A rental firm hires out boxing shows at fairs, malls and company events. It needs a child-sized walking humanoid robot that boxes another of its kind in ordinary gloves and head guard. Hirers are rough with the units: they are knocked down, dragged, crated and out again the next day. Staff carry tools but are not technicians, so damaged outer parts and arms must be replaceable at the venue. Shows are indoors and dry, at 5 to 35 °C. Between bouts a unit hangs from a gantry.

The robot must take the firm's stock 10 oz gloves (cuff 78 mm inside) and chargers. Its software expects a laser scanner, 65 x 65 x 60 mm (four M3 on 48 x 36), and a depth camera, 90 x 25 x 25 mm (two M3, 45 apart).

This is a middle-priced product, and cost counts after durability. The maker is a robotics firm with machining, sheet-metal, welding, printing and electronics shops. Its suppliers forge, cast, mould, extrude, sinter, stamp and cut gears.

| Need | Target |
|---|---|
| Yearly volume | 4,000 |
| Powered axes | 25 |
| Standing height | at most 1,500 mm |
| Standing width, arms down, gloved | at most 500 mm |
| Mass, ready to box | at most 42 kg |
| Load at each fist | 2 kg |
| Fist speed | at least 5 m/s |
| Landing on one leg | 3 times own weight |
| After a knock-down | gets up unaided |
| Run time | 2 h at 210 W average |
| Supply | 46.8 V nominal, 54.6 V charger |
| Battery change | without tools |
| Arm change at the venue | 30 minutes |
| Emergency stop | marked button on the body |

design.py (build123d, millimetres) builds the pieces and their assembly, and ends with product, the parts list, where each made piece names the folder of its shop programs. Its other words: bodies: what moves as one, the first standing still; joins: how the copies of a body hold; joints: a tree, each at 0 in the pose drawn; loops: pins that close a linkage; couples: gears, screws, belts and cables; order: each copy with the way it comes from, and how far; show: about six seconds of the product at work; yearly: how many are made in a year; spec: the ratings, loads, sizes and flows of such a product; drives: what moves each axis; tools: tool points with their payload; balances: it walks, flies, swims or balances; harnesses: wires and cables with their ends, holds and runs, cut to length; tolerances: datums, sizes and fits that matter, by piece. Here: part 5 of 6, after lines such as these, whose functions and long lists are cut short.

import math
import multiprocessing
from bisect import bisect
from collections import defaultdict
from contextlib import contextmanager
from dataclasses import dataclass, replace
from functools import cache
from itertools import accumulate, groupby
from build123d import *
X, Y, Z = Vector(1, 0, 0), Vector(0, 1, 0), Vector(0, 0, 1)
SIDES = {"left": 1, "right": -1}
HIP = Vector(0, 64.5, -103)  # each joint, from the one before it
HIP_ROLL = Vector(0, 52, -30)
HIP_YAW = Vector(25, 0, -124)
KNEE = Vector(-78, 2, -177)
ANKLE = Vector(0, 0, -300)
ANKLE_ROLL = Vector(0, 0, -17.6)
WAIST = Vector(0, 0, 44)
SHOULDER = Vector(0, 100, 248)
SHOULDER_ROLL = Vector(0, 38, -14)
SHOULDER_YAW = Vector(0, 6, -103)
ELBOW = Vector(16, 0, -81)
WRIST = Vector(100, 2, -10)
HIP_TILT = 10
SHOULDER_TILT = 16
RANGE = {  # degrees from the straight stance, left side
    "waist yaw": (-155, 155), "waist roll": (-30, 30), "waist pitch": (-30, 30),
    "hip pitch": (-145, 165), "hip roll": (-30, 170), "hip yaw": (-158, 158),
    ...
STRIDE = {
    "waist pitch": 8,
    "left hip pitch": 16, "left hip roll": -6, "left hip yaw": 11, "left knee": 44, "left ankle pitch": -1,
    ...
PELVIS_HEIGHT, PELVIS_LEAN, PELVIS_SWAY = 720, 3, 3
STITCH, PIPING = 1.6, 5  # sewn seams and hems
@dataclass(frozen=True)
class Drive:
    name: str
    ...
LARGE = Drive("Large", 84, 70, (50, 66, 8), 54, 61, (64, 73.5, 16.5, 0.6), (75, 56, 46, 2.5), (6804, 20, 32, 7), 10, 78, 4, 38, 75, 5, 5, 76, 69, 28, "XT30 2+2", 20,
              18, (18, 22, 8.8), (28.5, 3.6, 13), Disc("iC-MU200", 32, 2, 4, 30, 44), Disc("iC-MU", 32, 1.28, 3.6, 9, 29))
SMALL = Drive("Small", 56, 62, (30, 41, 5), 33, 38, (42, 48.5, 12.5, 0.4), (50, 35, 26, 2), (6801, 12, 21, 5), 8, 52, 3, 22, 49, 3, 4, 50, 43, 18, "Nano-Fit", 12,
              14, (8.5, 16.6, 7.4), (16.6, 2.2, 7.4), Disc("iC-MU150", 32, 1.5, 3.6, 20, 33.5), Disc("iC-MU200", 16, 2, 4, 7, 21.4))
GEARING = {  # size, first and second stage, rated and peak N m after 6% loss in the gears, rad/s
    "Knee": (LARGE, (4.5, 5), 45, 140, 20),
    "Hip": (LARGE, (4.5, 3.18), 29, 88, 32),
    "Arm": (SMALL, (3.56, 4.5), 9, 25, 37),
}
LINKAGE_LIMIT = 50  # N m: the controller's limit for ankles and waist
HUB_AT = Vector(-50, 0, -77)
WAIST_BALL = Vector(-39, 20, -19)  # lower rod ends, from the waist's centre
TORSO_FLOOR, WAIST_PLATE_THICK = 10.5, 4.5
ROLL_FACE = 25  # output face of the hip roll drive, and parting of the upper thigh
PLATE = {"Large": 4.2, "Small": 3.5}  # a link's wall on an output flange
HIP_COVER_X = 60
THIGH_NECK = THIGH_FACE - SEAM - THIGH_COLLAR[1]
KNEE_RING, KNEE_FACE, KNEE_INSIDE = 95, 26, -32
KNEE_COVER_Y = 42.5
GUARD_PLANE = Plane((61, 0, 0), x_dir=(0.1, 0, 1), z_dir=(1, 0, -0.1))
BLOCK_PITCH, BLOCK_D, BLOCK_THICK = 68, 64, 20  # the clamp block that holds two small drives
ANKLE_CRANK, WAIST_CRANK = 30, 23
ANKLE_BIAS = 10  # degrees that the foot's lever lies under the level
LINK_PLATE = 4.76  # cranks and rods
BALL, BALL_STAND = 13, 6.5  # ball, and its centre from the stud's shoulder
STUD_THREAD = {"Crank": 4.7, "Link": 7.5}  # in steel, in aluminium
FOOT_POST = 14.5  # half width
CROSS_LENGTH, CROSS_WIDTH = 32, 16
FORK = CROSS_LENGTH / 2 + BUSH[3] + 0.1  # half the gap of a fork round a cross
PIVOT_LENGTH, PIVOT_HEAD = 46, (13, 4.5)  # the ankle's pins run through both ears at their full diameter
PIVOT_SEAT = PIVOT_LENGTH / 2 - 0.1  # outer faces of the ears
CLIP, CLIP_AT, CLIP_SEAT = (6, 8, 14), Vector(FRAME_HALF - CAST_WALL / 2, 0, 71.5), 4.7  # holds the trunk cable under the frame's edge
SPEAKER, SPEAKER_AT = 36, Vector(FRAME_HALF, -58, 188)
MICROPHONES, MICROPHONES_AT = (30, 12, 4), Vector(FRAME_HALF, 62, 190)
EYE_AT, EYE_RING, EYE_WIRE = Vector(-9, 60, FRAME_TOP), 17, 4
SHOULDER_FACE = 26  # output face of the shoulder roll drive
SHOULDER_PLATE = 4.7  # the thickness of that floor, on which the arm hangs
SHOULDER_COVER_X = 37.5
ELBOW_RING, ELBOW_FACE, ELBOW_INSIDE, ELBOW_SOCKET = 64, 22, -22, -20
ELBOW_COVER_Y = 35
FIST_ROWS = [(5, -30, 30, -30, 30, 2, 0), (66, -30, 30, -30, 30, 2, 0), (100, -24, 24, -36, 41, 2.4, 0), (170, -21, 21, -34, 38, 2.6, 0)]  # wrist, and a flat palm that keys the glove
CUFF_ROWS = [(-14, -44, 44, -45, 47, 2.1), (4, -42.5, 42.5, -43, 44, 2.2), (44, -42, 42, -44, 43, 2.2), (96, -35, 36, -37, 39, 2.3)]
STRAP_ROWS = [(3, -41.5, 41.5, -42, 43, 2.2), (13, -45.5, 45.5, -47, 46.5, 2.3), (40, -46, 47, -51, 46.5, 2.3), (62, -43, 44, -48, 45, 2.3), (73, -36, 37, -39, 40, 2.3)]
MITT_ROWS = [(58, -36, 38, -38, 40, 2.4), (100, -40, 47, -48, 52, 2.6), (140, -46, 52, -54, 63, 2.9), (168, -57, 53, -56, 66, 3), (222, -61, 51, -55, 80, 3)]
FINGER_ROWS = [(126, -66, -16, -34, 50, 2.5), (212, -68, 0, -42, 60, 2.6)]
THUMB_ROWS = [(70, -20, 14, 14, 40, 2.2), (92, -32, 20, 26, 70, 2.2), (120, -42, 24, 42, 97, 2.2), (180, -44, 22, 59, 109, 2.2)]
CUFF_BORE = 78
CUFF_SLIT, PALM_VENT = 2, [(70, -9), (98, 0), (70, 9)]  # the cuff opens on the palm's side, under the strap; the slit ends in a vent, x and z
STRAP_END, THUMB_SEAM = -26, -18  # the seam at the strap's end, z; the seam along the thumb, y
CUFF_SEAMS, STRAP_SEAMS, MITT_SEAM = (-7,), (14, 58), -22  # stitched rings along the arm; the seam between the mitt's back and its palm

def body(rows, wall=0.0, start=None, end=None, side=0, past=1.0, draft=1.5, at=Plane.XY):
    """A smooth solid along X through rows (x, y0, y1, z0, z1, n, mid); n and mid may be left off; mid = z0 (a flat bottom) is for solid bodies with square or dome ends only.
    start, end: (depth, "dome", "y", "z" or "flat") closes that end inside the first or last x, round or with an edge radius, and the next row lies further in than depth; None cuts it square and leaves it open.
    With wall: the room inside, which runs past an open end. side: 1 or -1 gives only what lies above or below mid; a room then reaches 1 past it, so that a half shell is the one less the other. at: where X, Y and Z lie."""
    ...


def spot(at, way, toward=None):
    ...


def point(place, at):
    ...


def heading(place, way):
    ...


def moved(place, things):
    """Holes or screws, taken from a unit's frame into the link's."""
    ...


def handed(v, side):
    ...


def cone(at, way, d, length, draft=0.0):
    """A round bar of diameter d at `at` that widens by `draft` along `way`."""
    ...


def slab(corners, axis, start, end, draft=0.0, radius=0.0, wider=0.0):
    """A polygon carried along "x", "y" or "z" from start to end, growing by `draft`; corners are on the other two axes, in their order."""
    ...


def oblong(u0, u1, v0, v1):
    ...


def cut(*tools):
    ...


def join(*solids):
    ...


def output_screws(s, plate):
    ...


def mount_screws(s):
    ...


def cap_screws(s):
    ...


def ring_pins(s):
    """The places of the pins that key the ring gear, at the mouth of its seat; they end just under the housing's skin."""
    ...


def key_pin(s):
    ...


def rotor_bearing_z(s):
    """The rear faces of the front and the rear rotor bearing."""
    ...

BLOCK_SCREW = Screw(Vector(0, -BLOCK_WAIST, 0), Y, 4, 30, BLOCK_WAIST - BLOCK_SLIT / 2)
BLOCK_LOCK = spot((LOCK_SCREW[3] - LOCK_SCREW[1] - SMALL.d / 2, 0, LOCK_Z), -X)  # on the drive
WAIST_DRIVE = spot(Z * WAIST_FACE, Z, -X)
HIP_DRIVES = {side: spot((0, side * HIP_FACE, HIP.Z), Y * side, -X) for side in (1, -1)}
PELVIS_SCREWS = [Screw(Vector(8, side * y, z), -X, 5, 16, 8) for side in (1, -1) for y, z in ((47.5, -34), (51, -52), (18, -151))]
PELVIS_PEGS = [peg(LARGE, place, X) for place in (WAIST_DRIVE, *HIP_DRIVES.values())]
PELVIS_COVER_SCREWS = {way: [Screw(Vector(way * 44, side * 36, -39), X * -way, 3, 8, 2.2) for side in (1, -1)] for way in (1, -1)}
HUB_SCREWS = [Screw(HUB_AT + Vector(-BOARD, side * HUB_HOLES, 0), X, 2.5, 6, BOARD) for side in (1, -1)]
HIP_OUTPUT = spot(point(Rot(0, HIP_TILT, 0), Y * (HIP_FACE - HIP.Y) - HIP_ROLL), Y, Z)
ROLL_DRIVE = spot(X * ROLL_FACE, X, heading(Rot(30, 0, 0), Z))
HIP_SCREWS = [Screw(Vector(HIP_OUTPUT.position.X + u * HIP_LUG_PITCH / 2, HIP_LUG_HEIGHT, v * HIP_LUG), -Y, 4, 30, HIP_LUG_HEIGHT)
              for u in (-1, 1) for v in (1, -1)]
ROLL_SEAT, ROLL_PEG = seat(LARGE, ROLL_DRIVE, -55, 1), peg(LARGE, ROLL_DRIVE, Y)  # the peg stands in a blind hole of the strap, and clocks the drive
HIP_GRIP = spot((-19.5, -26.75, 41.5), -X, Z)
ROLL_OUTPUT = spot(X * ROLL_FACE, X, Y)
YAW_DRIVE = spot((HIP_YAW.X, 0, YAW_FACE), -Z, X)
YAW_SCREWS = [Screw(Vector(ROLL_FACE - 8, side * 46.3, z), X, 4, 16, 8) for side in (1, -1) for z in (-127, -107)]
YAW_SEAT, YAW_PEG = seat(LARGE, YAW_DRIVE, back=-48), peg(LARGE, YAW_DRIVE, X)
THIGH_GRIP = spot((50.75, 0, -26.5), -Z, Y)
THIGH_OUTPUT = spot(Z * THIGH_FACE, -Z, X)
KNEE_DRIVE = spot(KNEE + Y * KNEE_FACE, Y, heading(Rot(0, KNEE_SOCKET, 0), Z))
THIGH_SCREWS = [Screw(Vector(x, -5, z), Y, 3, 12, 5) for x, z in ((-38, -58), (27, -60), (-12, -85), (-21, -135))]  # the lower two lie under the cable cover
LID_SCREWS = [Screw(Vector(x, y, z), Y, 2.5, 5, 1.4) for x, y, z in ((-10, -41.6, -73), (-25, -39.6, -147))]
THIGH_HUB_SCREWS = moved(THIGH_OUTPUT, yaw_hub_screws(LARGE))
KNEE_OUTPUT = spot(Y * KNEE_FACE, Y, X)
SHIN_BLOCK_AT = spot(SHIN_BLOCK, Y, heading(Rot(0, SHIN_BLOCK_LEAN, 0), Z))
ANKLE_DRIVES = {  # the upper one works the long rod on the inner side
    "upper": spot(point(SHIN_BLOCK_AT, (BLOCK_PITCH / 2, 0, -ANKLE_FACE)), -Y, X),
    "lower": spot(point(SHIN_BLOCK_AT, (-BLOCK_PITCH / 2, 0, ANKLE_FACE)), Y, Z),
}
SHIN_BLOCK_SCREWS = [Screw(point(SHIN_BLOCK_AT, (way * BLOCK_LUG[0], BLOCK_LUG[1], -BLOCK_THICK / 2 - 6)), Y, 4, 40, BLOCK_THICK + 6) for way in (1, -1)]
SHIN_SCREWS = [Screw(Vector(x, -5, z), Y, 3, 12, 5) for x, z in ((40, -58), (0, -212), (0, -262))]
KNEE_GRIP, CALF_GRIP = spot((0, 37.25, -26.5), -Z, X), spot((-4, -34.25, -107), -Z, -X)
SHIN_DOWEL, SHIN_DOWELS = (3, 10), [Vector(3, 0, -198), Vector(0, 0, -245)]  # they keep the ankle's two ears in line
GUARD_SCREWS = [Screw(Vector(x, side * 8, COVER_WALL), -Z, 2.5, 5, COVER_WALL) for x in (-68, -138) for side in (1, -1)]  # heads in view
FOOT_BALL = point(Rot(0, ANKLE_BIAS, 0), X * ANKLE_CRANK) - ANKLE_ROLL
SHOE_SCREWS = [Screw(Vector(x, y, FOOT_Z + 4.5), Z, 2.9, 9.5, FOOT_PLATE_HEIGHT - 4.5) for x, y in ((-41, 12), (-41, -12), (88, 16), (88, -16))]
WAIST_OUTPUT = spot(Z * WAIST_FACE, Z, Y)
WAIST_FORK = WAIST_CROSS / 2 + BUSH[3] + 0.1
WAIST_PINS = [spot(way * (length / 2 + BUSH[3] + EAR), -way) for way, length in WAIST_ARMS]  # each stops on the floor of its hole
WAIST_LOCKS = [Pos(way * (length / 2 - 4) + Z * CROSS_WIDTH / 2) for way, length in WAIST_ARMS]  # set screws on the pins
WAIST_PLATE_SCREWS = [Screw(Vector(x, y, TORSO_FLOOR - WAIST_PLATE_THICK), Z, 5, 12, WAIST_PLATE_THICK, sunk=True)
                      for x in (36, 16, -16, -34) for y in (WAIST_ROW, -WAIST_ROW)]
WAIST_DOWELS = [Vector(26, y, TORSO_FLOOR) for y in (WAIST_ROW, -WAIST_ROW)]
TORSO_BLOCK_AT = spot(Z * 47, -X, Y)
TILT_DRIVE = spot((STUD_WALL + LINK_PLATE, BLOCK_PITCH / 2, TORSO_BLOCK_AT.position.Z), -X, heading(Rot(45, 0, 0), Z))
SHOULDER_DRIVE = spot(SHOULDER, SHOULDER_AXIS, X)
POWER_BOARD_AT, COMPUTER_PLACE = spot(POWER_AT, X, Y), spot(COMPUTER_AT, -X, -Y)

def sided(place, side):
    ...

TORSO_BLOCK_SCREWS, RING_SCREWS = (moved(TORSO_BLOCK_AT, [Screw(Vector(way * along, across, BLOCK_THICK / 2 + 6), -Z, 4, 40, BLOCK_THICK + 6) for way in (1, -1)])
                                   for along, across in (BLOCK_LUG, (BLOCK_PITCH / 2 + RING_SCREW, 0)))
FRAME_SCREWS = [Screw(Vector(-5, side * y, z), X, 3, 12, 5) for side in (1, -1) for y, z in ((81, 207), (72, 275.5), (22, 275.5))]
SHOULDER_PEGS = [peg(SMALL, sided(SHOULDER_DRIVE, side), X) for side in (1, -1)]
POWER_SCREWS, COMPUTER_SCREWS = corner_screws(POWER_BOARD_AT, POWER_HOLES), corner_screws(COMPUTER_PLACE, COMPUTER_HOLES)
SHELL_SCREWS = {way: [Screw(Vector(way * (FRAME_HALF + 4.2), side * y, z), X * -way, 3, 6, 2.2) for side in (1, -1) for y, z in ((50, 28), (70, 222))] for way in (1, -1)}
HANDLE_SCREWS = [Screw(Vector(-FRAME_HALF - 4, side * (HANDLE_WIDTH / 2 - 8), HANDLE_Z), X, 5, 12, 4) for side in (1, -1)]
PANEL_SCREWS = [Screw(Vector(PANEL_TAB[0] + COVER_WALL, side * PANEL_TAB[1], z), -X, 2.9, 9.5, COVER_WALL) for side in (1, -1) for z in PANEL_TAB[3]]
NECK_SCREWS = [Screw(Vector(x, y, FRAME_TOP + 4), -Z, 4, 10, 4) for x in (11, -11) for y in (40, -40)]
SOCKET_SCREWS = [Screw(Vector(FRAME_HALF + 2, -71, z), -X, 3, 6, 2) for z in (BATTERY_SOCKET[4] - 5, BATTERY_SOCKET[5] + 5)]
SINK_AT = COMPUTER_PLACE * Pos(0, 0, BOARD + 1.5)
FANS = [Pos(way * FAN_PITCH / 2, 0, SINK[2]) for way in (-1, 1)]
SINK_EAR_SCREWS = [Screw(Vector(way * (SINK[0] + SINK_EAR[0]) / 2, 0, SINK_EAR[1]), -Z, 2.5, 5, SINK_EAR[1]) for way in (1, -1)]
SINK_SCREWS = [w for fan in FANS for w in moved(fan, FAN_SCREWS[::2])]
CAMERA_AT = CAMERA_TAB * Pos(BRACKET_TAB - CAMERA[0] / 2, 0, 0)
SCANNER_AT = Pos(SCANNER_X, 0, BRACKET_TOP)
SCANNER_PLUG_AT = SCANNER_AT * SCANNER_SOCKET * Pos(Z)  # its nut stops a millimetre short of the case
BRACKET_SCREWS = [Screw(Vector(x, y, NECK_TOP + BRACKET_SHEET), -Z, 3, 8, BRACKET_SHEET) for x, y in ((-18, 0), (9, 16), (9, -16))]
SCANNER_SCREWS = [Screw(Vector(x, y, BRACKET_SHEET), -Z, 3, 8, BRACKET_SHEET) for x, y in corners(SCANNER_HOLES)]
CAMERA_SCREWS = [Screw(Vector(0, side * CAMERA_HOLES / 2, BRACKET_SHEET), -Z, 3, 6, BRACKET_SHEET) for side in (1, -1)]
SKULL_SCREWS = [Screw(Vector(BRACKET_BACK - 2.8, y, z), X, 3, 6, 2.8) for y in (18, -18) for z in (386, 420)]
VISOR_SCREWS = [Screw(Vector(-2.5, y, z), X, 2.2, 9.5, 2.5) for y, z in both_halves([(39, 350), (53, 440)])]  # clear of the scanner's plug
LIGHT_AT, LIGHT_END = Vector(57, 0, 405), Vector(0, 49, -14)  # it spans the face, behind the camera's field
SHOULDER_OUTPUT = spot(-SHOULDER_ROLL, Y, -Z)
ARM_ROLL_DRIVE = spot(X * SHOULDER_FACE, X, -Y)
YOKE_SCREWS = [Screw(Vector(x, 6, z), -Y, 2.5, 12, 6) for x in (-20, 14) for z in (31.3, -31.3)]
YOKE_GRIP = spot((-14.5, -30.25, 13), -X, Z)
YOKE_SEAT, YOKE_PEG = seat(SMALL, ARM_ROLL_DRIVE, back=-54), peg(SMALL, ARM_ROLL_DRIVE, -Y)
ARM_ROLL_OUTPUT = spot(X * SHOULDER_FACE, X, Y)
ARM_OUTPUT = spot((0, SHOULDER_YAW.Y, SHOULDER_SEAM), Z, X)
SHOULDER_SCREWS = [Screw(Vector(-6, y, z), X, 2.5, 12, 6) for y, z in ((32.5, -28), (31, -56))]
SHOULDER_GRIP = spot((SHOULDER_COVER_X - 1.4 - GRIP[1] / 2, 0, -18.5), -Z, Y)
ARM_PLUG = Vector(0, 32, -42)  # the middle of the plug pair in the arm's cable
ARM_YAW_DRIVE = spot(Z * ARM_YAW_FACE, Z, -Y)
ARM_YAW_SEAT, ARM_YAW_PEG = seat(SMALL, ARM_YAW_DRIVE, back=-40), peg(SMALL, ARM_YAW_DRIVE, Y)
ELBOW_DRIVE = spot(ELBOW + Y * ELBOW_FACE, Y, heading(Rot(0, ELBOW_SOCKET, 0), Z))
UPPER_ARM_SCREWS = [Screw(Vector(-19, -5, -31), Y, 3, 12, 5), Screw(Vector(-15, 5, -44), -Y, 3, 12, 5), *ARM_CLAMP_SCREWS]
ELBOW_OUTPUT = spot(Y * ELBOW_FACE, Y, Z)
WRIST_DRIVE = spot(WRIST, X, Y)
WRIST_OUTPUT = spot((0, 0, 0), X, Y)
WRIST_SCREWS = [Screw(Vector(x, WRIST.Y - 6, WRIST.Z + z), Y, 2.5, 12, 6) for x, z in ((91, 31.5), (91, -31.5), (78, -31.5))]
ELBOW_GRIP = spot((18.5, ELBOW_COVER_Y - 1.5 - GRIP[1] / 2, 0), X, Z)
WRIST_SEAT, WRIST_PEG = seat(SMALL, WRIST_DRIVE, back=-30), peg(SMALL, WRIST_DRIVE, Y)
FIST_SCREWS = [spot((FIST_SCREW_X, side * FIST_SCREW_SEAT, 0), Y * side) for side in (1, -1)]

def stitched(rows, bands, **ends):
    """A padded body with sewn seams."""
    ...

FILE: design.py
def make_glove():
    with BuildPart() as glove:
        join(stitched(MITT_ROWS, [slab(oblong(0, 250, -100, 100), "y", MITT_SEAM, MITT_SEAM + STITCH)], end=(38, "dome")))
        join(body(FINGER_ROWS, start=(22, "dome"), end=(36, "dome"), draft=0))
        join(stitched(THUMB_ROWS, [slab(oblong(90, 250, 0, 120), "y", THUMB_SEAM, THUMB_SEAM + STITCH)], end=(28, "dome")))
        join(stitched(CUFF_ROWS, [cone(X * x, X, 150, STITCH) for x in CUFF_SEAMS]))
        fillet(glove.faces().sort_by(Axis.X)[0].edges(), PIPING / 2)
        cut(slab(oblong(-20, PALM_VENT[0][0] + 1, -CUFF_SLIT / 2, CUFF_SLIT / 2), "y", -15, -60), slab(PALM_VENT, "y", -15, -60, radius=2))
        strap = stitched(STRAP_ROWS, [*(cone(X * x, X, 150, STITCH) for x in STRAP_SEAMS), slab(oblong(0, 70, STRAP_END, STRAP_END + STITCH), "y", 0, -60)])
        join(strap - cone(Vector(), X, CUFF_BORE + 4, 70))
        cut(cone(X * -30, X, CUFF_BORE, 31 + FIST_ROWS[0][0]))
        cut(body(FIST_ROWS, end=(27, "dome"), draft=0))
    return glove.part


# ================================================================ assembly: places, bodies, joints, joins and order
FRAME = {"pelvis": Pos(0, 0, PELVIS_HEIGHT) * Rot(0, 0, 180) * Rot(PELVIS_SWAY, PELVIS_LEAN, 0)}
PLACES, BODIES, UNITS, GRIPS = defaultdict(list), defaultdict(list), {}, {}
JOINTS, LOOPS, COUPLES, DRIVES, JOINS, ORDER = [], [], [], [], [], []
BENCHES = [ORDER]
HERE = Location()
OWN_PIECES = {  # where a drive differs from the others of its size
    "waist yaw": {"driver board": "Waist driver board", "board grommet": "Waist board grommet"},
    "knee": {"hooded cap": "Knee drive cap"},
    "shoulder pitch": {"cable tube": "Shoulder cable tube", "cable liner": "Standing liner", "planet carrier": "Arm output carrier", "first carrier": "Arm first carrier"},
}


@dataclass(frozen=True)
class Unit:
    """A drive as it is built in, and where it stands in the product."""
    gearing: str
    size: Drive
    housing: str
    motor: list
    board: str
    grommet: str
    pad: str
    cap: str
    hooded: bool
    link: str
    seat: Location
    place: Location


def hinge(name, on, moves, offset, axis, side=1, tilt=(0, 0, 0)):
    angle = STRIDE.get(name, 0)
    low, high = RANGE[name.removeprefix("left ").removeprefix("right ")]
    if side < 0 and axis != Y:
        low, high = -high, -low
    frame = FRAME[moves] = FRAME[on] * Pos(handed(offset, side)) * Rot(*tilt) * Rot(*(axis * angle))
    JOINTS.append({"name": name, "type": "hinge", "on": on, "moves": moves, "at": frame.position, "axis": heading(frame, axis), "range": [low - angle, high - angle]})


def copy(piece, link, place=HERE, carrier=None):
    """A new copy at `place` in the link's frame; it moves with that link, or with `carrier`."""
    PLACES[piece].append(FRAME[link] * place)
    name = f"{piece}-{len(PLACES[piece])}"
    BODIES[carrier or link].append(name)
    return name


def put(names, link, way, travel=100):
    """`way` is the side that the pieces come from, or the moves of their path."""
    how = {"path": [heading(FRAME[link], move) for move in way]} if isinstance(way, list) else {"from": heading(FRAME[link], way), "travel": travel}
    BENCHES[-1].append({"put": names} | (how if any("put" in step for step in BENCHES[-1]) else {}))


def fit(piece, link, way, place=HERE, travel=100):
    name = copy(piece, link, place)
    put([name], link, way, travel)
    return name


@contextmanager
def bench(group, link, way, travel=100):
    """What is built inside is built aside, and then put on whole."""
    BENCHES.append([])
    yield
    steps = BENCHES.pop()
    BENCHES[-1].append({"group": group, "steps": steps})
    put([f"@{group}"], link, way, travel)


def screw_in(screws, link, side=1, place=HERE):
    """Screws that point the same way go in at one step."""
    screws = moved(place, [replace(w, at=handed(w.at, side), way=handed(w.way, side)) for w in screws])
    for way, row in groupby(screws, lambda w: w.way):
        put([copy(w.name, link, spot(w.at, -way)) for w in row], link, -way, max(w.length for w in screws) + 2)

def build_drive(joint, gearing, link, output, place, flange_place, hooded=False):
    """`place` is the housing in `link`, `flange_place` the flange in the link `output`. A hooded cap goes on once the plug is in."""
    s, stages = GEARING[gearing][:2]
    rotor, own = f"{joint} rotor", OWN_PIECES.get(joint.removeprefix("left ").removeprefix("right "), {})
    FRAME[rotor] = FRAME[link] * place
    geared = "first carrier" in own
    tube_body = f"{joint} carrier" if geared else output

    def part(name, carrier, at=HERE):
        return copy(own.get(name, f"{s.name} {name}"), rotor, at, carrier)

    def press_pin(name, at):
        put([pin := part(name, link, at)], rotor, heading(at, -Z), 10)
        JOINS.append([pin, housing, "press"])

    housing, seal, ring = part("housing", link), part("output seal", link), copy(f"{gearing} ring gear", rotor, HERE, link)
    outer, inner = part("crossed roller outer ring", link, Pos(Z * s.gear_z)), part("crossed roller inner ring", output, Pos(Z * s.gear_z))
    flange, carrier = copy(f"{s.name} output flange", output, flange_place), copy(own.get("planet carrier", f"{gearing} planet carrier"), output, flange_place)
    sun, hub, magnets, rotor_disc = copy(f"{gearing} sun", rotor), part("rotor hub", rotor), part("rotor", rotor), part("rotor encoder ring", rotor)
    stator, winding, shield = part("stator", link), part("winding", link), part("end shield", link)
    balls = [[part("rotor bearing outer ring", rotor, Pos(Z * z)), part("rotor bearing inner ring", link, Pos(Z * z))] for z in rotor_bearing_z(s)]
    tube, liner, output_disc = part("cable tube", tube_body), part("cable liner", link if geared else output), part("output encoder ring", tube_body)
    if geared:
        first, bush, mouth = part("first carrier", tube_body), copy("Tube bush", rotor, HERE, link), copy("Liner mouth", rotor, HERE, output)
    board, grommet = part("driver board", link, spot(Z * s.board_z, -Z, X)), part("board grommet", link)
    pad, cap = part("thermal pad", link), part("hooded cap" if hooded else "drive cap", link)
    UNITS[joint] = Unit(gearing, s, housing, [winding, magnets], board, grommet, pad, cap, hooded, link, place, FRAME[rotor])

    put([housing], rotor, Z)
    for at in ring_pins(s):
        press_pin("ring pin", at)
    for names, way in (([outer, inner], -Z), ([ring], -Z), ([seal], Z), ([flange], Z), ([carrier], -Z)):  # the housing is heated for the ring gear only
        put(names, rotor, way, s.length)
    if geared:
        with bench(tube_body, rotor, -Z, s.length):
            put([first], rotor, -Z)
            put([tube], rotor, -Z, 20)
    put([stator, winding], rotor, -Z, s.length)
    press_pin("key pin", key_pin(s))
    # Rotor, sun and end shield go in as one, on a mandrel that keeps the magnets off the stator; the output is rocked until the sun slips into mesh.
    with bench(rotor, rotor, -Z, s.length):
        for names, way in (([hub], Z), (balls[0], Z), ([sun], Z), (balls[1], -Z), ([magnets], -Z), ([rotor_disc], -Z), ([shield], -Z)):
            put(names, rotor, way, 30)
    for name, way in ((bush, -Z), (output_disc, -Z), (mouth, Z)) if geared else ((tube, -Z), (output_disc, -Z), (liner, Z)):
        put([name], rotor, way, s.length)
    with bench(f"{joint} driver", rotor, -Z, s.length):  # its wires are soldered and clipped before it goes in
        put([board], rotor, -Z)
        put([grommet], rotor, -Z, 10)
        if geared:
            put([liner], rotor, Z, 10)
    if not hooded:
        close_drive(joint)

    JOINS.extend([a, b, "press"] for a, b in ((seal, housing), (ring, housing), (shield, housing), (flange, inner), (carrier, flange), (sun, hub), *((b[0], hub) for b in balls)))
    JOINS.extend([a, b, "glue"] for a, b in ((stator, housing), (outer, housing), (magnets, hub), (rotor_disc, hub), (grommet, board), (output_disc, tube), (pad, cap), *((b[1], shield) for b in balls)))
    JOINS.append([winding, board, "solder"])
    axis = next(j["axis"] * (1 if j["on"] == link else -1) for j in JOINTS if j["name"] == joint)
    if geared:
        JOINS.extend([[bush, shield, "press"], [mouth, flange, "press"], [tube, first, "glue"], [liner, board, "glue"]])
        trains = [(tube_body, joint, stages[1], [first, carrier]), (rotor, tube_body, stages[0], [sun, first])]
    else:
        JOINS.extend([[liner, tube, "press"], [tube, flange, "glue"]])
        trains = [(rotor, joint, round(math.prod(stages), 1), [sun, carrier])]
    for follower, driver, ratio, gears in trains:
        JOINTS.append({"name": follower, "type": "hinge", "on": link, "moves": follower, "at": FRAME[rotor].position, "axis": axis})
        COUPLES.append({"follows": follower, "drive": driver, "ratio": ratio, "between": gears, "unit": True})


def close_drive(joint):
    unit = UNITS[joint]
    with bench(f"{joint} cap", unit.link, heading(unit.seat, -Z), 20):
        for name in (unit.cap, unit.pad):
            put([name], unit.link, heading(unit.seat, Z), 20)
    screw_in(cap_screws(unit.size), unit.link, place=unit.seat)


def rate(joint, unit, motors=1, lever=1.0, limit=math.inf, **more):
    """`lever` is the joint's lever over the crank's, where rods work it."""
    rated, peak, speed = GEARING[unit.gearing][2:]
    DRIVES.append({"joint": joint, "by": unit.motor, "rated": round(rated * motors * lever), "peak": round(min(peak * motors * lever, limit)),
                   "speed": round(math.degrees(speed / max(lever, 1))), "brake": False} | more)


def fit_drive(joint, gearing, link, output, place, flange_place, way, travel=100, hooded=False):
    """A drive that sits on its joint's axis."""
    with bench(f"{joint} drive", link, way, travel):
        build_drive(joint, gearing, link, output, place, flange_place, hooded)
    rate(joint, UNITS[joint])
    return UNITS[joint].housing


def fit_crank_drive(joint, piece, link, place, pin, block):
    """A drive of a two-rod linkage with its crank, which points to `pin` in the link's frame."""
    axis, arm = heading(place, Z), pin - place.position
    FRAME[joint] = FRAME[link] * spot(place.position, axis, arm - axis * arm.dot(axis))
    JOINTS.append({"name": joint, "type": "hinge", "on": link, "moves": joint, "at": FRAME[joint].position, "axis": heading(FRAME[joint], Z)})
    with bench(f"{joint} drive", link, axis, 60):
        build_drive(joint, "Arm", link, joint, place, HERE)
    JOINS.append([block, UNITS[joint].housing, "clamp"])
    fit("Lock screw", link, heading(place, -X), place * BLOCK_LOCK, 8)
    fit(piece, joint, Z, travel=10)
    screw_in(output_screws(SMALL, LINK_PLATE), joint)


def rate_linkage(joints, cranks, levers):
    """Both rods together work the first joint, and against each other the second."""
    # Both motors share both joints, though each joint names only one
    for joint, other, crank, lever in zip(joints, joints[::-1], cranks, levers):
        rate(joint, UNITS[crank], 2, lever, LINKAGE_LIMIT, **{"with": other})


def bolt_on(piece, link, s, flange_place, place=HERE, plate=None):
    """Sets a link on an output flange and screws it down; `plate` is its wall there, if not the usual one."""
    name = fit(piece, link, heading(flange_place, Z), place)
    screw_in(output_screws(s, plate or PLATE[s.name]), link, place=flange_place)
    return name


def fit_peg(s, link, place, holder):
    JOINS.append([fit(f"{s.name} peg", link, heading(place, -Z), place, 6), holder, "press"])


def fit_sleeves(screws, link, holder, side=1):
    """The hollow dowels for a drive block."""
    for w in screws:
        JOINS.append([fit("Block sleeve", link, handed(-w.way, side), sided(spot(w.joint, w.way), side), BLOCK_THICK + 8), holder, "press"])


def fit_pivot(link, middle, way, holder):
    """An ankle pin goes in from `way`, and its screw from the other side."""
    head = middle + way * PIVOT_SEAT
    JOINS.append([fit("Ankle pivot", link, way, spot(head, way), 55), holder, "press"])
    fit("Pivot screw", link, -way, spot(head - way * PIVOT_LENGTH, -way), 25)


def fit_grip(joint, s, link, place, holder, way):
    """The grip on the wires that go to the drive of `joint`."""
    grip = fit(f"{s.name} cable grip", link, way, place, 30)
    JOINS.append([grip, holder, "glue"])  # a dab of silicone
    GRIPS[joint] = {"by": grip, "at": (FRAME[link] * place).position, "along": heading(FRAME[link] * place, Z), "after": grip}


def cover_well(s, link, flange_place, top, holder):
    JOINS.append([fit(f"{s.name} joint cover", link, heading(flange_place, Z), flange_place * Pos(Z * top), 20), holder, "glue"])  # a ring of adhesive tape, peeled off for service


def lay_rod(piece, crank, length, link, stud_place, face=1):
    """A rod from a crank to `stud_place` in the link: its body, its copy, and the ball joints in its eyes."""
    name, top = crank.replace("crank", "rod"), Pos(length, 0, LINK_PLATE + BALL_STAND)
    a, b, out = (FRAME[crank] * top).position, (FRAME[link] * stud_place).position, heading(FRAME[crank], Z)
    along = (b - a).normalized()
    FRAME[name] = spot(a, out - along * out.dot(along), along)
    rod = copy(piece, name, Rot(90 - 90 * face, 0, 0) * Pos(0, 0, -LINK_PLATE / 2))
    balls = [[copy(f"{end} ball race", name, Pos(x, 0, 0)), copy(f"{end} ball stud", carrier, place)]
             for end, carrier, place, x in (("Crank", crank, top, 0), ("Link", link, stud_place, (b - a).length))]
    JOINS.extend([race, rod, "press"] for race, _ in balls)
    JOINTS.append({"name": name, "type": "ball", "on": crank, "moves": name, "at": a, "axis": along})
    LOOPS.append({"between": [name, link], "type": "ball", "at": b, "axis": out})
    return name, rod, balls


def fit_bushes(link, faces, holder):
    """Each face is a point and the way that it looks."""
    JOINS.extend([fit("Cross bush", link, way, spot(at, way), 12), holder, "press"] for at, way in faces)


def hip_frame(side):
    return Pos(handed(HIP_ROLL, side)) * Rot(0, -HIP_TILT, 0)


def build_pelvis():
    hinge("waist yaw", "pelvis", "waist", Vector(), Z)
    front = fit("Pelvis frame front", "pelvis", X)
    for place in PELVIS_PEGS:
        fit_peg(LARGE, "pelvis", place, front)
    housings = []
    for hand, side in SIDES.items():
        hinge(f"{hand} hip pitch", "pelvis", f"{hand} hip", HIP, Y, side)
        housings.append(fit_drive(f"{hand} hip pitch", "Hip", "pelvis", f"{hand} hip", HIP_DRIVES[side], hip_frame(side) * sided(HIP_OUTPUT, side), -X))
    housings.append(fit_drive("waist yaw", "Hip", "pelvis", "waist", WAIST_DRIVE, WAIST_OUTPUT, -X))
    JOINS.extend([front, housing, "clamp"] for housing in housings)
    fit("Pelvis frame back", "pelvis", -X)
    screw_in(PELVIS_SCREWS, "pelvis")
    fit("Pelvis board", "pelvis", -X, spot(HUB_AT, -X, -Y))
    screw_in(HUB_SCREWS, "pelvis")
    for way in (1, -1):
        fit("Pelvis cover", "pelvis", X * way, Rot(0, 0, 90 - 90 * way))
        screw_in(PELVIS_COVER_SCREWS[way], "pelvis")


def ankle_ball(which):
    """A rod's ball on the left foot."""
    return FOOT_BALL + heading(ANKLE_DRIVES[which], Z) * (FOOT_POST + BALL_STAND)


def ankle_pin(which, pitch=0):
    """The ball on a crank of the left shin: crank and foot lever stay parallel."""
    return point(ANKLE_DRIVES[which], Z * (LINK_PLATE + BALL_STAND)) + point(Rot(0, ANKLE_BIAS + pitch, 0), X * ANKLE_CRANK)


ANKLE_ROD = {which: round((ankle_pin(which) - ANKLE - ANKLE_ROLL - ankle_ball(which)).length, 2) for which in ANKLE_DRIVES}


def fit_ankle_rod(hand, side, which):
    foot, way = f"{hand} foot", heading(sided(ANKLE_DRIVES[which], side), Z)
    name, rod, balls = lay_rod(f"{'Long' if which == 'upper' else 'Short'} ankle rod", f"{hand} {which} ankle crank", ANKLE_CRANK, foot,
                               spot(handed(ankle_ball(which), side), way), side)
    with bench(name, f"{hand} shin", [way * (STUD_THREAD["Link"] + 0.1), Vector(15, 0, 40)]):
        put([rod], name, Z)
        for ball in balls:
            put(ball, name, Z, 20)


def build_ankle(hand, side):
    """Both drives in their block, the rods and the foot."""
    shin, cross, foot = f"{hand} shin", f"{hand} ankle cross", f"{hand} foot"
    cranks = [f"{hand} {which} ankle crank" for which in ANKLE_DRIVES]
    block = fit("Drive block", shin, Y, SHIN_BLOCK_AT)
    for crank, (which, place) in zip(cranks, ANKLE_DRIVES.items()):
        fit_crank_drive(crank, "Ankle crank", shin, sided(place, side), handed(ankle_pin(which, STRIDE[f"{hand} ankle pitch"]), side), block)
    screw_in([BLOCK_SCREW], shin, place=SHIN_BLOCK_AT)
    rate_linkage([f"{hand} ankle pitch", f"{hand} ankle roll"], cranks, (1, (FOOT_POST + BALL_STAND) / ANKLE_CRANK))
    fit_ankle_rod(hand, side, "lower")
    with bench(foot, shin, [Y * -side * (STUD_THREAD["Link"] + 0.1), Vector(-15, 0, -40)]):
        plate = fit("Foot plate", foot, Z)
        ends = [(at + axis * way * CROSS_LENGTH / 2, axis * way) for at, axis in ((Vector(), Y), (ANKLE_ROLL, X)) for way in (1, -1)]
        with bench(cross, foot, Z, 40):
            fit_bushes(cross, ends, fit("Ankle cross", cross, Z))
        fit_pivot(foot, Vector(), -X, plate)
        JOINS.append([fit("Sole", foot, -Z), plate, "glue"])
    fit_ankle_rod(hand, side, "upper")


def build_leg(hand, side):
    hip, upper, thigh, shin, cross, foot = (f"{hand} {n}" for n in ("hip", "upper thigh", "thigh", "shin", "ankle cross", "foot"))
    own, out, base = hand.capitalize(), Y * side, hip_frame(side)
    hinge(f"{hand} hip roll", hip, upper, HIP_ROLL, X, side, (0, -HIP_TILT, 0))
    hinge(f"{hand} hip yaw", upper, thigh, HIP_YAW, Z, side)
    hinge(f"{hand} knee", thigh, shin, KNEE, Y, side, (0, HIP_TILT, 0))
    hinge(f"{hand} ankle pitch", shin, cross, ANKLE, Y, side)
    hinge(f"{hand} ankle roll", cross, foot, ANKLE_ROLL, X, side)

    bracket = bolt_on(f"{own} hip bracket", hip, LARGE, base * sided(HIP_OUTPUT, side), base)
    fit_grip(f"{hand} hip roll", LARGE, hip, base * sided(HIP_GRIP, side), bracket, out)
    housing = fit_drive(f"{hand} hip roll", "Knee", hip, upper, base * sided(ROLL_DRIVE, side), ROLL_OUTPUT, out, hooded=True)
    with bench(f"{hand} hip strap", hip, out):
        strap = fit(f"{own} hip strap", hip, out, base)
        fit_peg(LARGE, hip, base * sided(ROLL_PEG, side), strap)
    JOINS.append([strap, housing, "clamp"])
    screw_in(HIP_SCREWS, hip, side, base)
    close_drive(f"{hand} hip roll")

    upper_thigh = bolt_on("Upper thigh", upper, LARGE, ROLL_OUTPUT)
    fit_peg(LARGE, upper, YAW_PEG, upper_thigh)
    housing = fit_drive(f"{hand} hip yaw", "Hip", upper, thigh, YAW_DRIVE, THIGH_OUTPUT, -X)
    JOINS.append([fit("Hip yaw clamp", upper, -X), housing, "clamp"])
    screw_in(YAW_SCREWS, upper)
    fit_grip(f"{hand} hip yaw", LARGE, upper, THIGH_GRIP, upper_thigh, [Z * 10, X * 30])
    cover_well(LARGE, upper, ROLL_OUTPUT, HIP_COVER_X - ROLL_FACE, upper_thigh)

    bolt_on("Thigh hub", thigh, LARGE, THIGH_OUTPUT, THIGH_OUTPUT)
    fit(f"{own} outer thigh", thigh, out)
    screw_in([w for w in THIGH_HUB_SCREWS if w.at.Y > 0], thigh, side)
    fit_drive(f"{hand} knee", "Knee", thigh, shin, sided(KNEE_DRIVE, side), sided(KNEE_OUTPUT, side), -out, 40, hooded=True)
    screw_in(moved(KNEE_DRIVE, mount_screws(LARGE)), thigh, side)
    close_drive(f"{hand} knee")
    fit(f"{own} inner thigh", thigh, -out, travel=50)
    screw_in([w for w in THIGH_SCREWS + THIGH_HUB_SCREWS if w.at.Y < 0], thigh, side)
    fit(f"{own} cable cover", thigh, -out, travel=20)
    screw_in(LID_SCREWS, thigh, side)
    for half, way in (("outer", side), ("inner", -side)):
        JOINS.append([fit("Thigh collar", thigh, Y * way, Pos(Z * THIGH_NECK) * Rot(0, 0, 90 - 90 * way), 50), f"{own} {half} thigh-1", "snap"])

    outer = bolt_on(f"{own} outer shin", shin, LARGE, sided(KNEE_OUTPUT, side))
    JOINS.extend([fit("Shin dowel", shin, -out, spot(at - Y * SHIN_DOWEL[1] / 2, Y), 10), outer, "press"] for at in SHIN_DOWELS)
    fit_sleeves(SHIN_BLOCK_SCREWS, shin, outer, side)
    with bench(f"{hand} ankle", shin, -out, 50):
        build_ankle(hand, side)
    with bench(f"{hand} inner shin", shin, -out, 50):
        fit_grip(f"{hand} lower ankle crank", SMALL, shin, sided(CALF_GRIP, side), fit(f"{own} inner shin", shin, -out), out)
    GRIPS[f"{hand} lower ankle crank"]["after"] = f"@{hand} inner shin"  # its wires are pressed into the slit through the calf's window
    screw_in(SHIN_BLOCK_SCREWS + SHIN_SCREWS, shin, side)
    fit_pivot(shin, ANKLE, out, outer)
    fit("Shoe", foot, X)
    fit("Shoe heel", foot, -X, travel=65)
    screw_in(SHOE_SCREWS, foot)
    fit("Shin guard", shin, X, Location(GUARD_PLANE), 30)
    screw_in(GUARD_SCREWS, shin, place=Location(GUARD_PLANE))
    fit_grip(f"{hand} upper ankle crank", SMALL, shin, sided(KNEE_GRIP, side), outer, [Z * 10, out * 30])
    cover_well(LARGE, shin, sided(KNEE_OUTPUT, side), KNEE_COVER_Y - KNEE_FACE, outer)


def waist_pin(angle):
    """The ball on the left waist crank, which points to the middle at 0."""
    return point(TILT_DRIVE, Z * (LINK_PLATE + BALL_STAND)) + point(Rot(angle, 0, 0), Y * -WAIST_CRANK)


WAIST_LEVERS = (1.6, 0.76)  # pitch and roll, with the slant of the rods
WAIST_ROD = math.floor((waist_pin(0) - WAIST_BALL).length)  # short rather than long, so that the cranks stay off dead centre leaning back


def waist_crank_angle():
    ball, low, high = point(Rot(0, -STRIDE["waist pitch"], 0), WAIST_BALL), -75, 75
    while high - low > 1e-4:
        middle = (low + high) / 2
        low, high = (middle, high) if (waist_pin(middle) - ball).length > WAIST_ROD else (low, middle)
    return low


def build_torso():
    hinge("waist roll", "waist", "waist cross", WAIST, X)
    hinge("waist pitch", "waist cross", "torso", Vector(), Y)
    column = bolt_on("Waist column", "waist", LARGE, WAIST_OUTPUT)
    fit_bushes("waist", [(WAIST + way * WAIST_FORK, -way) for way in (X, -X)], column)
    cross = fit("Waist cross", "waist cross", Z, travel=40)
    JOINS.append([fit("Waist liner", "waist cross", Z, travel=20), cross, "glue"])
    JOINS.extend([fit("Waist pin", "waist cross", heading(pin, -Z), pin, 20), cross, "press"] for pin in WAIST_PINS[:2])
    with bench("waist plate", "torso", Z):
        plate = fit("Waist plate", "torso", Z)
        fit_bushes("torso", [(way * FORK, -way) for way in (Y, -Y)], plate)
        JOINS.extend([fit("Waist dowel", "torso", Z, Pos(at - Z * WAIST_PLATE_THICK), 10), plate, "press"] for at in WAIST_DOWELS)
    JOINS.extend([fit("Waist pin", "waist cross", heading(pin, -Z), pin, 20), cross, "press"] for pin in WAIST_PINS[2:])
    put([copy("Set screw", "waist cross", lock) for lock in WAIST_LOCKS], "waist cross", Z, 6)
    front = fit("Torso frame front", "torso", Z)
    screw_in([w for w in WAIST_PLATE_SCREWS if w.at.X > 0], "torso")

    cranks, housings = [f"{hand} waist crank" for hand in SIDES], []
    with bench("waist block", "torso", [heading(Rot(0, -STRIDE["waist pitch"], 0), -X) * (STUD_THREAD["Link"] + 0.1), Vector(-100, 0, 3)]):
        block = fit("Drive block", "torso", -X, TORSO_BLOCK_AT)
        for crank, side in zip(cranks, SIDES.values()):
            fit_crank_drive(crank, "Waist crank", "torso", sided(TILT_DRIVE, side), handed(waist_pin(waist_crank_angle()), side), block)
        screw_in([BLOCK_SCREW], "torso", place=TORSO_BLOCK_AT)
        for crank, side in zip(cranks, SIDES.values()):
            name, rod, balls = lay_rod("Waist rod", crank, WAIST_CRANK, "waist", spot(WAIST + handed(WAIST_BALL, side), -X))
            with bench(name, "torso", -X, 30):
                put([rod], name, Z)
                for ball in balls:
                    put(ball, name, Z, 20)
    fit_sleeves(TORSO_BLOCK_SCREWS, "torso", front)  # driven through the block's lugs
    for place, (hand, side) in zip(SHOULDER_PEGS, SIDES.items()):
        joint, yoke = f"{hand} shoulder pitch", f"{hand} shoulder bracket"
        hinge(joint, "torso", yoke, SHOULDER, Y, side, (side * SHOULDER_TILT, 0, 0))
        fit_peg(SMALL, "torso", place, front)
        housings.append(fit_drive(joint, "Arm", "torso", yoke, sided(SHOULDER_DRIVE, side), spot((0, 0, 0), Y * side, -Z), -X))
    rate_linkage(["waist pitch", "waist roll"], cranks, WAIST_LEVERS)
    back = fit("Torso frame back", "torso", -X)
    JOINS.extend([back, housing, "clamp"] for housing in housings)
    screw_in(TORSO_BLOCK_SCREWS + RING_SCREWS + FRAME_SCREWS, "torso")
    screw_in([w for w in WAIST_PLATE_SCREWS if w.at.X < 0], "torso")

    fit("Battery socket", "torso", X)
    screw_in(SOCKET_SCREWS, "torso")
    JOINS.append([fit("Edge clip", "torso", -Z, Pos(CLIP_AT), 10), front, "clamp"])
    fit("Power board", "torso", X, POWER_BOARD_AT)
    screw_in(POWER_SCREWS, "torso")
    JOINS.extend([fit(piece, "torso", X, spot(at, X, Y)), front, "glue"] for piece, at in (("Speaker", SPEAKER_AT), ("Microphone array", MICROPHONES_AT)))
    fit("Computer", "torso", -X, COMPUTER_PLACE)
    screw_in(COMPUTER_SCREWS, "torso")
    fit("Heat sink", "torso", -X, SINK_AT)  # on thermal paste
    screw_in(SINK_EAR_SCREWS, "torso", place=SINK_AT)
    put([copy("Fan", "torso", SINK_AT * fan) for fan in FANS], "torso", -X)
    screw_in(SINK_SCREWS, "torso", place=SINK_AT)


def build_lower_arm(hand, side):
    """From the shoulder's front half down to the hand."""
    shoulder, arm, forearm, fist = (f"{hand} {n}" for n in ("shoulder", "upper arm", "forearm", "hand"))
    own, out = hand.capitalize(), Y * side
    yaw = fit_drive(f"{hand} shoulder yaw", "Arm", arm, shoulder, sided(ARM_YAW_DRIVE, side), sided(ARM_OUTPUT, side), -Z)
    bolt_on(f"{own} shoulder front", shoulder, SMALL, sided(ARM_OUTPUT, side), plate=SHOULDER_PLATE)
    with bench(f"{hand} outer upper arm", arm, out):
        fit_peg(SMALL, arm, sided(ARM_YAW_PEG, side), fit(f"{own} outer upper arm", arm, out))
    fit_drive(f"{hand} elbow", "Arm", arm, forearm, sided(ELBOW_DRIVE, side), sided(ELBOW_OUTPUT, side), -out, 30, hooded=True)
    screw_in(moved(ELBOW_DRIVE, mount_screws(SMALL)), arm, side)
    close_drive(f"{hand} elbow")
    JOINS.append([fit(f"{own} inner upper arm", arm, -out, travel=45), yaw, "clamp"])
    screw_in(UPPER_ARM_SCREWS, arm, side)

    shell = bolt_on(f"{own} forearm", forearm, SMALL, sided(ELBOW_OUTPUT, side))
    fit_peg(SMALL, forearm, sided(WRIST_PEG, side), shell)
    housing = fit_drive(f"{hand} wrist roll", "Arm", forearm, fist, sided(WRIST_DRIVE, side), WRIST_OUTPUT, -out, 40)
    JOINS.append([fit(f"{own} wrist strap", forearm, -out, travel=40), housing, "clamp"])
    screw_in(WRIST_SCREWS, forearm, side)
    fit_grip(f"{hand} wrist roll", SMALL, forearm, sided(ELBOW_GRIP, side), shell, [X * -10, out * 30])
    cover_well(SMALL, forearm, sided(ELBOW_OUTPUT, side), ELBOW_COVER_Y - ELBOW_FACE, shell)
    stem = bolt_on("Hand stem", fist, SMALL, WRIST_OUTPUT, WRIST_OUTPUT)
    rubber = fit("Fist", fist, X)
    JOINS.append([rubber, stem, "snap"])
    for place in FIST_SCREWS:
        fit("Fist screw", fist, heading(place, Z), place, 12)
    JOINS.append([fit(f"{own} glove", fist, X, travel=220), rubber, "clamp"])  # its hook-and-loop strap is drawn tight round the wrist, behind the palm


def build_arm(hand, side):
    yoke, shoulder, arm, forearm, fist = (f"{hand} {n}" for n in ("shoulder bracket", "shoulder", "upper arm", "forearm", "hand"))
    own, out, base = hand.capitalize(), Y * side, Pos(handed(SHOULDER_ROLL, side))
    hinge(f"{hand} shoulder roll", yoke, shoulder, SHOULDER_ROLL, X, side, (-side * SHOULDER_TILT, 0, 0))
    hinge(f"{hand} shoulder yaw", shoulder, arm, SHOULDER_YAW, Z, side)
    hinge(f"{hand} elbow", arm, forearm, ELBOW, Y, side)
    hinge(f"{hand} wrist roll", forearm, fist, WRIST, X, side)

    bracket = bolt_on(f"{own} shoulder bracket", yoke, SMALL, base * sided(SHOULDER_OUTPUT, side), base)
    fit_peg(SMALL, yoke, base * sided(YOKE_PEG, side), bracket)
    fit_grip(f"{hand} shoulder roll", SMALL, yoke, base * sided(YOKE_GRIP, side), bracket, out)
    housing = fit_drive(f"{hand} shoulder roll", "Arm", yoke, shoulder, base * sided(ARM_ROLL_DRIVE, side), ARM_ROLL_OUTPUT, out)
    JOINS.append([fit("Shoulder cap", yoke, out, base * Rot(90 - 90 * side, 0, 0)), housing, "clamp"])
    screw_in(YOKE_SCREWS, yoke, side, base)
    with bench(f"{hand} arm", shoulder, X):
        build_lower_arm(hand, side)
    screw_in(output_screws(SMALL, PLATE["Small"]), shoulder, place=ARM_ROLL_OUTPUT)
    front = f"{own} shoulder front-1"
    fit(f"{own} shoulder back", shoulder, -X, travel=60)
    screw_in(SHOULDER_SCREWS, shoulder, side)
    fit_grip(f"{hand} shoulder yaw", SMALL, shoulder, SHOULDER_GRIP, front, [Z * 10, X * 30])
    cover_well(SMALL, shoulder, ARM_ROLL_OUTPUT, SHOULDER_COVER_X - SHOULDER_FACE, front)


def build_head():
    fit("Neck", "torso", Z)
    screw_in(NECK_SCREWS, "torso")
    fit("Sensor bracket", "torso", Z)
    screw_in(BRACKET_SCREWS, "torso")
    fit("Laser scanner", "torso", Y, SCANNER_AT)
    screw_in(SCANNER_SCREWS, "torso", place=SCANNER_AT)
    fit("Scanner plug", "torso", -Y, SCANNER_PLUG_AT, 20)
    fit("Depth camera", "torso", heading(CAMERA_AT, -Z), CAMERA_AT, 30)
    screw_in(CAMERA_SCREWS, "torso", place=CAMERA_AT)
    fit("Skull", "torso", -X)
    screw_in(SKULL_SCREWS, "torso")
    with bench("face", "torso", X):
        visor = fit("Visor", "torso", X)
        JOINS.append([fit("Face light", "torso", -X, Pos(LIGHT_AT)), visor, "glue"])
    screw_in(VISOR_SCREWS, "torso")

def close_torso():
    put([copy("Hoisting eye", "torso", Pos(handed(EYE_AT, side))) for side in (1, -1)], "torso", Z, 10)
    with bench("back", "torso", -X):
        for piece in ("Back shell", "Left side panel", "Right side panel"):
            fit(piece, "torso", X)
        screw_in(PANEL_SCREWS, "torso")
    screw_in(SHELL_SCREWS[-1], "torso")
    fit("Chest shell", "torso", X)
    screw_in(SHELL_SCREWS[1], "torso")
    fit("Handle", "torso", -X)
    screw_in(HANDLE_SCREWS, "torso")
    case = copy("Battery case", "torso")
    put([case, copy("Battery cells", "torso")], "torso", Y, 200)
    JOINS.extend([case, f"Torso frame {half}-1", "snap"] for half in ("front", "back"))


build_pelvis()
for hand, side in SIDES.items():
    build_leg(hand, side)
build_torso()
build_head()
close_torso()
for hand, side in SIDES.items():
    build_arm(hand, side)
ORDER.append({"put": [copy("Head guard", "torso")], "in_place": "tied"})


def copies(piece, shape):
    return [place * shape for place in PLACES[piece]]


# ================================================================ wiring
# VBAT, 46.8 V (54.6 V full), 4.5 A on average and 30 A at most: battery with its button, protection board and precharge, blade socket, power board.
#   Its slow fuses: 25 A to waist yaw and the pelvis board, 6.3 A to each arm and to each waist crank. The pelvis board has 15 A for each leg,
#   and the knee's board 6.3 A for the thinner wires to the ankle drives. A push-off takes 36 A for a tenth of a stride: 11 A rms a leg, 17 A in the trunk.
# +12V, 3 A, from the converter on the power board: the computer, and from its sockets scanner, face light and fans.
# +5V, from the computer: camera and microphones. Its amplifier drives the speaker.
# Each motor's three phases and thermistor are pinned straight into the driver board behind it, which also carries both encoders
#   and makes its own low voltages. VBAT and RS-485 come in at its socket and go on through the hollow shaft to the next drive.
# Through each joint the wires lie loose and side by side between two grips, screened by the steel tube and the link; elsewhere they are twisted.
#   The legs have two fine-stranded AWG20 to a pole, which bear 2550 degrees a metre, the arms one AWG22, which bears 3000:
#   on the axis alone, hip pitch asks 2100 and shoulder pitch 2750.
# Five RS-485 lines, with 120 ohms at both ends: computer to pelvis board, pelvis board down each leg,
#   and on each side from waist crank to wrist, with the computer between them. The last drive of a line has its solder jumper closed.
# There are no brakes and no mushroom button: the battery's button cuts all drives, and each goes limp when its bus falls silent.
HARNESSES = []
FREE_LENGTH = {  # of each stretch between ends and holds
    "battery": [24], "trunk": [33, 199, 25, 40], "pelvis": [24], "pelvis data": [36], "waist crank": [55], "fan": [31], "computer": [32, 135],
    "speaker": [25, 130], "microphones": [31, 130], "scanner": [270], "camera": [265], "light": [290],
    "hip pitch": [30], "hip roll": [25, 102, 29], "hip yaw": [25, 106, 53], "knee": [25, 155, 115], "upper ankle crank": [24, 98, 78], "lower ankle crank": [16, 88, 21],
    "shoulder pitch": [34, 55], "shoulder roll": [16, 76, 26], "shoulder yaw": [16, 78, 65], "arm lead": [16, 90, 50], "elbow": [85], "wrist roll": [16, 78, 32],
}


def along(place, *points, side=1):
    return [point(place, handed(Vector(p), side)) for p in points]


def hold(on, place, at, way, side=1):
    """A bead of silicone round wires that never move."""
    return {"by": "glue", "on": on, "at": along(place, at, side=side)[0], "along": heading(place, handed(way, side))}


def outlet(on, by, place):
    return {"on": on, "by": by, "at": place.position, "out": heading(place, Z), "row": heading(place, X)}


def harness(name, after, start, route, end, cover=None, branch=None, loose=False, **conductors):
    """One run from `start` to `end`; `route` has the points and holds between them. A `branch` is a third end, which joins at the first hold.
    Where the run crosses a joint, its wires are `loose` between its two holds."""
    lengths, holds = iter(FREE_LENGTH[name.removeprefix("left ").removeprefix("right ")]), {}
    run = ["a", next(lengths)]
    for stop in route:
        if isinstance(stop, dict):
            holds[label := f"hold {len(holds) + 1}"] = stop
            run += [label, next(lengths)]
        else:
            run.append(stop)
    ends, runs, bare = {"a": start, "b": end}, [run + ["b"]], []
    if loose:
        first, second = map(run.index, holds)
        runs, bare = [run[:first + 1], run[second:] + ["b"]], [run[first:second + 1]]
    if branch:
        ends["c"] = branch
        runs.append(["c", next(lengths), "hold 1"])
    runs = [{"via": via, "cover": cover} if cover else via for via in runs] + bare
    HARNESSES.append({"name": name.capitalize(), "after": after, "ends": ends, "holds": holds, "runs": runs, **conductors})


def wires(*rows):
    return [[net, f"a.{pin}", f"b.{pin}", wire, amps] for pin, (net, wire, amps) in enumerate(rows, 1)]


def bus(s, amps, fuse="", port="", plus_pin=1):
    """Supply and RS-485 pair; where they start at a fuse or a port, they carry its number. The two wires of a leg's pole are soldered as one."""
    count, gauge = (2, 20) if s is LARGE else (1, 22)
    a, b = (f"A{port}>A", f"B{port}>B") if port else "AB"
    plus, minus, *pair = wires((f"OUT{fuse}>VBAT" if fuse else "VBAT", f"AWG{gauge} PTFE flex red", amps / count), ("GND", f"AWG{gauge} PTFE flex black", amps / count),
                               (a, "AWG26 PTFE flex white", 0.05), (b, "AWG26 PTFE flex blue", 0.05))
    plus[1] = f"a.{plus_pin}"
    return [plus, minus] * count + pair


def shaft_wires(unit):
    """The wire holes of a drive's board, and the way from them through its grommet and hollow shaft. The wires are plugged untwisted at the middle of the joint's range."""
    s = unit.size
    pads = {"board": unit.board, "ref": "J2", "out": heading(unit.place, Vector(1, 0, -1).normalized())}
    grip = {"by": unit.grommet, "at": point(unit.place, Z * (s.board_z - 0.6)), "along": heading(unit.place, Z)}
    return pads, [*along(unit.place, (-s.pads / 2, 0, s.board_z - 5.5)), grip, *along(unit.place, (0, 0, s.board_z / 2), (0, 0, 0))]


def drive_socket(unit, **more):
    """A drive's socket, and the way to it."""
    s = unit.size
    hood = along(unit.place, (s.d / 2 + 4, 0, s.board_z - 1)) if unit.hooded else []
    return {"board": unit.board, "ref": "J1", "keyed": "by length"} | more, hood


def chain(hand, source, target, route, amps, held_off=False):
    """From one drive of a limb to the next. The plug's housing goes on while the drive is on the bench, and passes the links' bores; a drive whose socket faces a wall is `held_off` for plugging."""
    near, far = UNITS[f"{hand} {source}"], UNITS[f"{hand} {target}"]
    (pads, shaft), (plug, hood) = shaft_wires(near), drive_socket(far, fitted_in_place=True)
    plug |= {} if held_off else {"after": f"@{hand} {target} drive"}
    feed = {"fuse": 1, "plus_pin": 5} if near.size is not far.size else {}
    harness(f"{hand} {target}", near.grommet, pads, shaft + route + hood, plug, "twisted", loose=True, wires=bus(far.size, amps, **feed))
    HARNESSES[-1]["runs"][0]["dressed"] = True  # the bow from the board's holes to its grommet is bent by hand, on the bench


def wire_leg(hand, side):
    hip, upper, thigh, shin = FRAME[f"{hand} hip"] * hip_frame(side), *(FRAME[f"{hand} {n}"] for n in ("upper thigh", "thigh", "shin"))
    number = 2 if side > 0 else 3
    pads = {"board": "Pelvis board-1", "ref": f"J{number}", "out": heading(FRAME["pelvis"], -(X + Z).normalized())}
    harness(f"{hand} hip pitch", "Pelvis board-1", pads, along(FRAME["pelvis"], (-56, 7, -95), (-48, 6, -103), side=side),
            drive_socket(UNITS[f"{hand} hip pitch"])[0], "twisted", wires=bus(LARGE, 11, number, number))
    chain(hand, "hip pitch", "hip roll", [*along(hip, (3, -31, 33), (-9, -27, 39.5), side=side), GRIPS[f"{hand} hip roll"]], 10)
    chain(hand, "hip roll", "hip yaw", [*along(upper, (44, 0, -6)), GRIPS[f"{hand} hip yaw"], *along(upper, (55, 0, -42), (66, 0, -60))], 9, held_off=True)
    outer, boss = f"{hand.capitalize()} outer thigh-1", THIGH_SCREWS[2].joint
    tie = {"tie": outer, "at": point(thigh, boss + Vector(5, side * 6, 0)), "along": heading(thigh, Y * -side), "after": outer}
    chain(hand, "hip yaw", "knee", [*along(thigh, (0, 2, -45), (-2, 20, -70), side=side), tie, *along(thigh, (-20, -10, -106), (-35, -12, -136), (-36, -21, -153), side=side)], 9)
    chain(hand, "knee", "upper ankle crank", [*along(shin, (0, 36, -6), side=side), GRIPS[f"{hand} upper ankle crank"], *along(shin, (16, 36, -48), (35, 34, -74), side=side)], 3, held_off=True)
    chain(hand, "upper ankle crank", "lower ankle crank", [*along(shin, (-1, -35, -92), side=side), GRIPS[f"{hand} lower ankle crank"]], 1.5)


def wire_arm(hand, side):
    yoke, shoulder, arm, forearm = FRAME[f"{hand} shoulder bracket"] * Pos(handed(SHOULDER_ROLL, side)), *(FRAME[f"{hand} {n}"] for n in ("shoulder", "upper arm", "forearm"))
    chain(hand, "shoulder pitch", "shoulder roll", [*along(yoke, (-4, -29.5, 13.5), side=side), GRIPS[f"{hand} shoulder roll"], *along(yoke, (-27, -30, 8), side=side)], 2)
    # The leads of the roll and the yaw drive meet in a plug pair under the shoulder's back half, where the arm comes off.
    roll, yaw, elbow = (UNITS[f"{hand} {joint}"] for joint in ("shoulder roll", "shoulder yaw", "elbow"))
    front, boss = f"{hand.capitalize()} shoulder front-1", SHOULDER_SCREWS[1].joint
    tie = {"tie": front, "at": point(shoulder, handed(boss + Vector(4, -4, 0), side)), "along": heading(shoulder, -X), "after": front}
    leads = (("shoulder yaw", roll, X, [*along(shoulder, (33, 0, -4)), GRIPS[f"{hand} shoulder yaw"], *along(shoulder, (30, 3, -34), (20, 15, -42), side=side)], {}),
             ("arm lead", yaw, -X, [*along(shoulder, (4, 9, -58), (12, 20, -57), side=side), tie, *along(shoulder, (-20, 27, -52), side=side)], {"mates": f"{hand.capitalize()} shoulder yaw.b"}))
    for name, unit, way, route, pair in leads:
        pads, shaft = shaft_wires(unit)
        plug = outlet(front, "Nano-Fit 2x2", shoulder * sided(spot(ARM_PLUG, way, Z), side)) | {"fitted_in_place": True, "after": f"@{hand} arm"} | pair
        harness(f"{hand} {name}", unit.grommet, pads, shaft + route, plug, "twisted", loose=True, wires=bus(SMALL, 1.5))
        HARNESSES[-1]["runs"][0]["dressed"] = True
    plug, hood = drive_socket(elbow, after=f"@{hand} elbow drive")
    route = along(arm, (0, -31, -29), (0, -21, -35), (1, -9, -40), (3, -9, -48), (5.9, -17, -53.2), side=side)
    harness(f"{hand} elbow", f"@{hand} shoulder yaw drive", drive_socket(yaw)[0], route + hood, plug, "twisted", wires=bus(SMALL, 1))
    chain(hand, "elbow", "wrist roll", [*along(forearm, (4, 30, 0), side=side), GRIPS[f"{hand} wrist roll"], *along(forearm, (37, 33, -7), side=side)], 0.5, held_off=True)
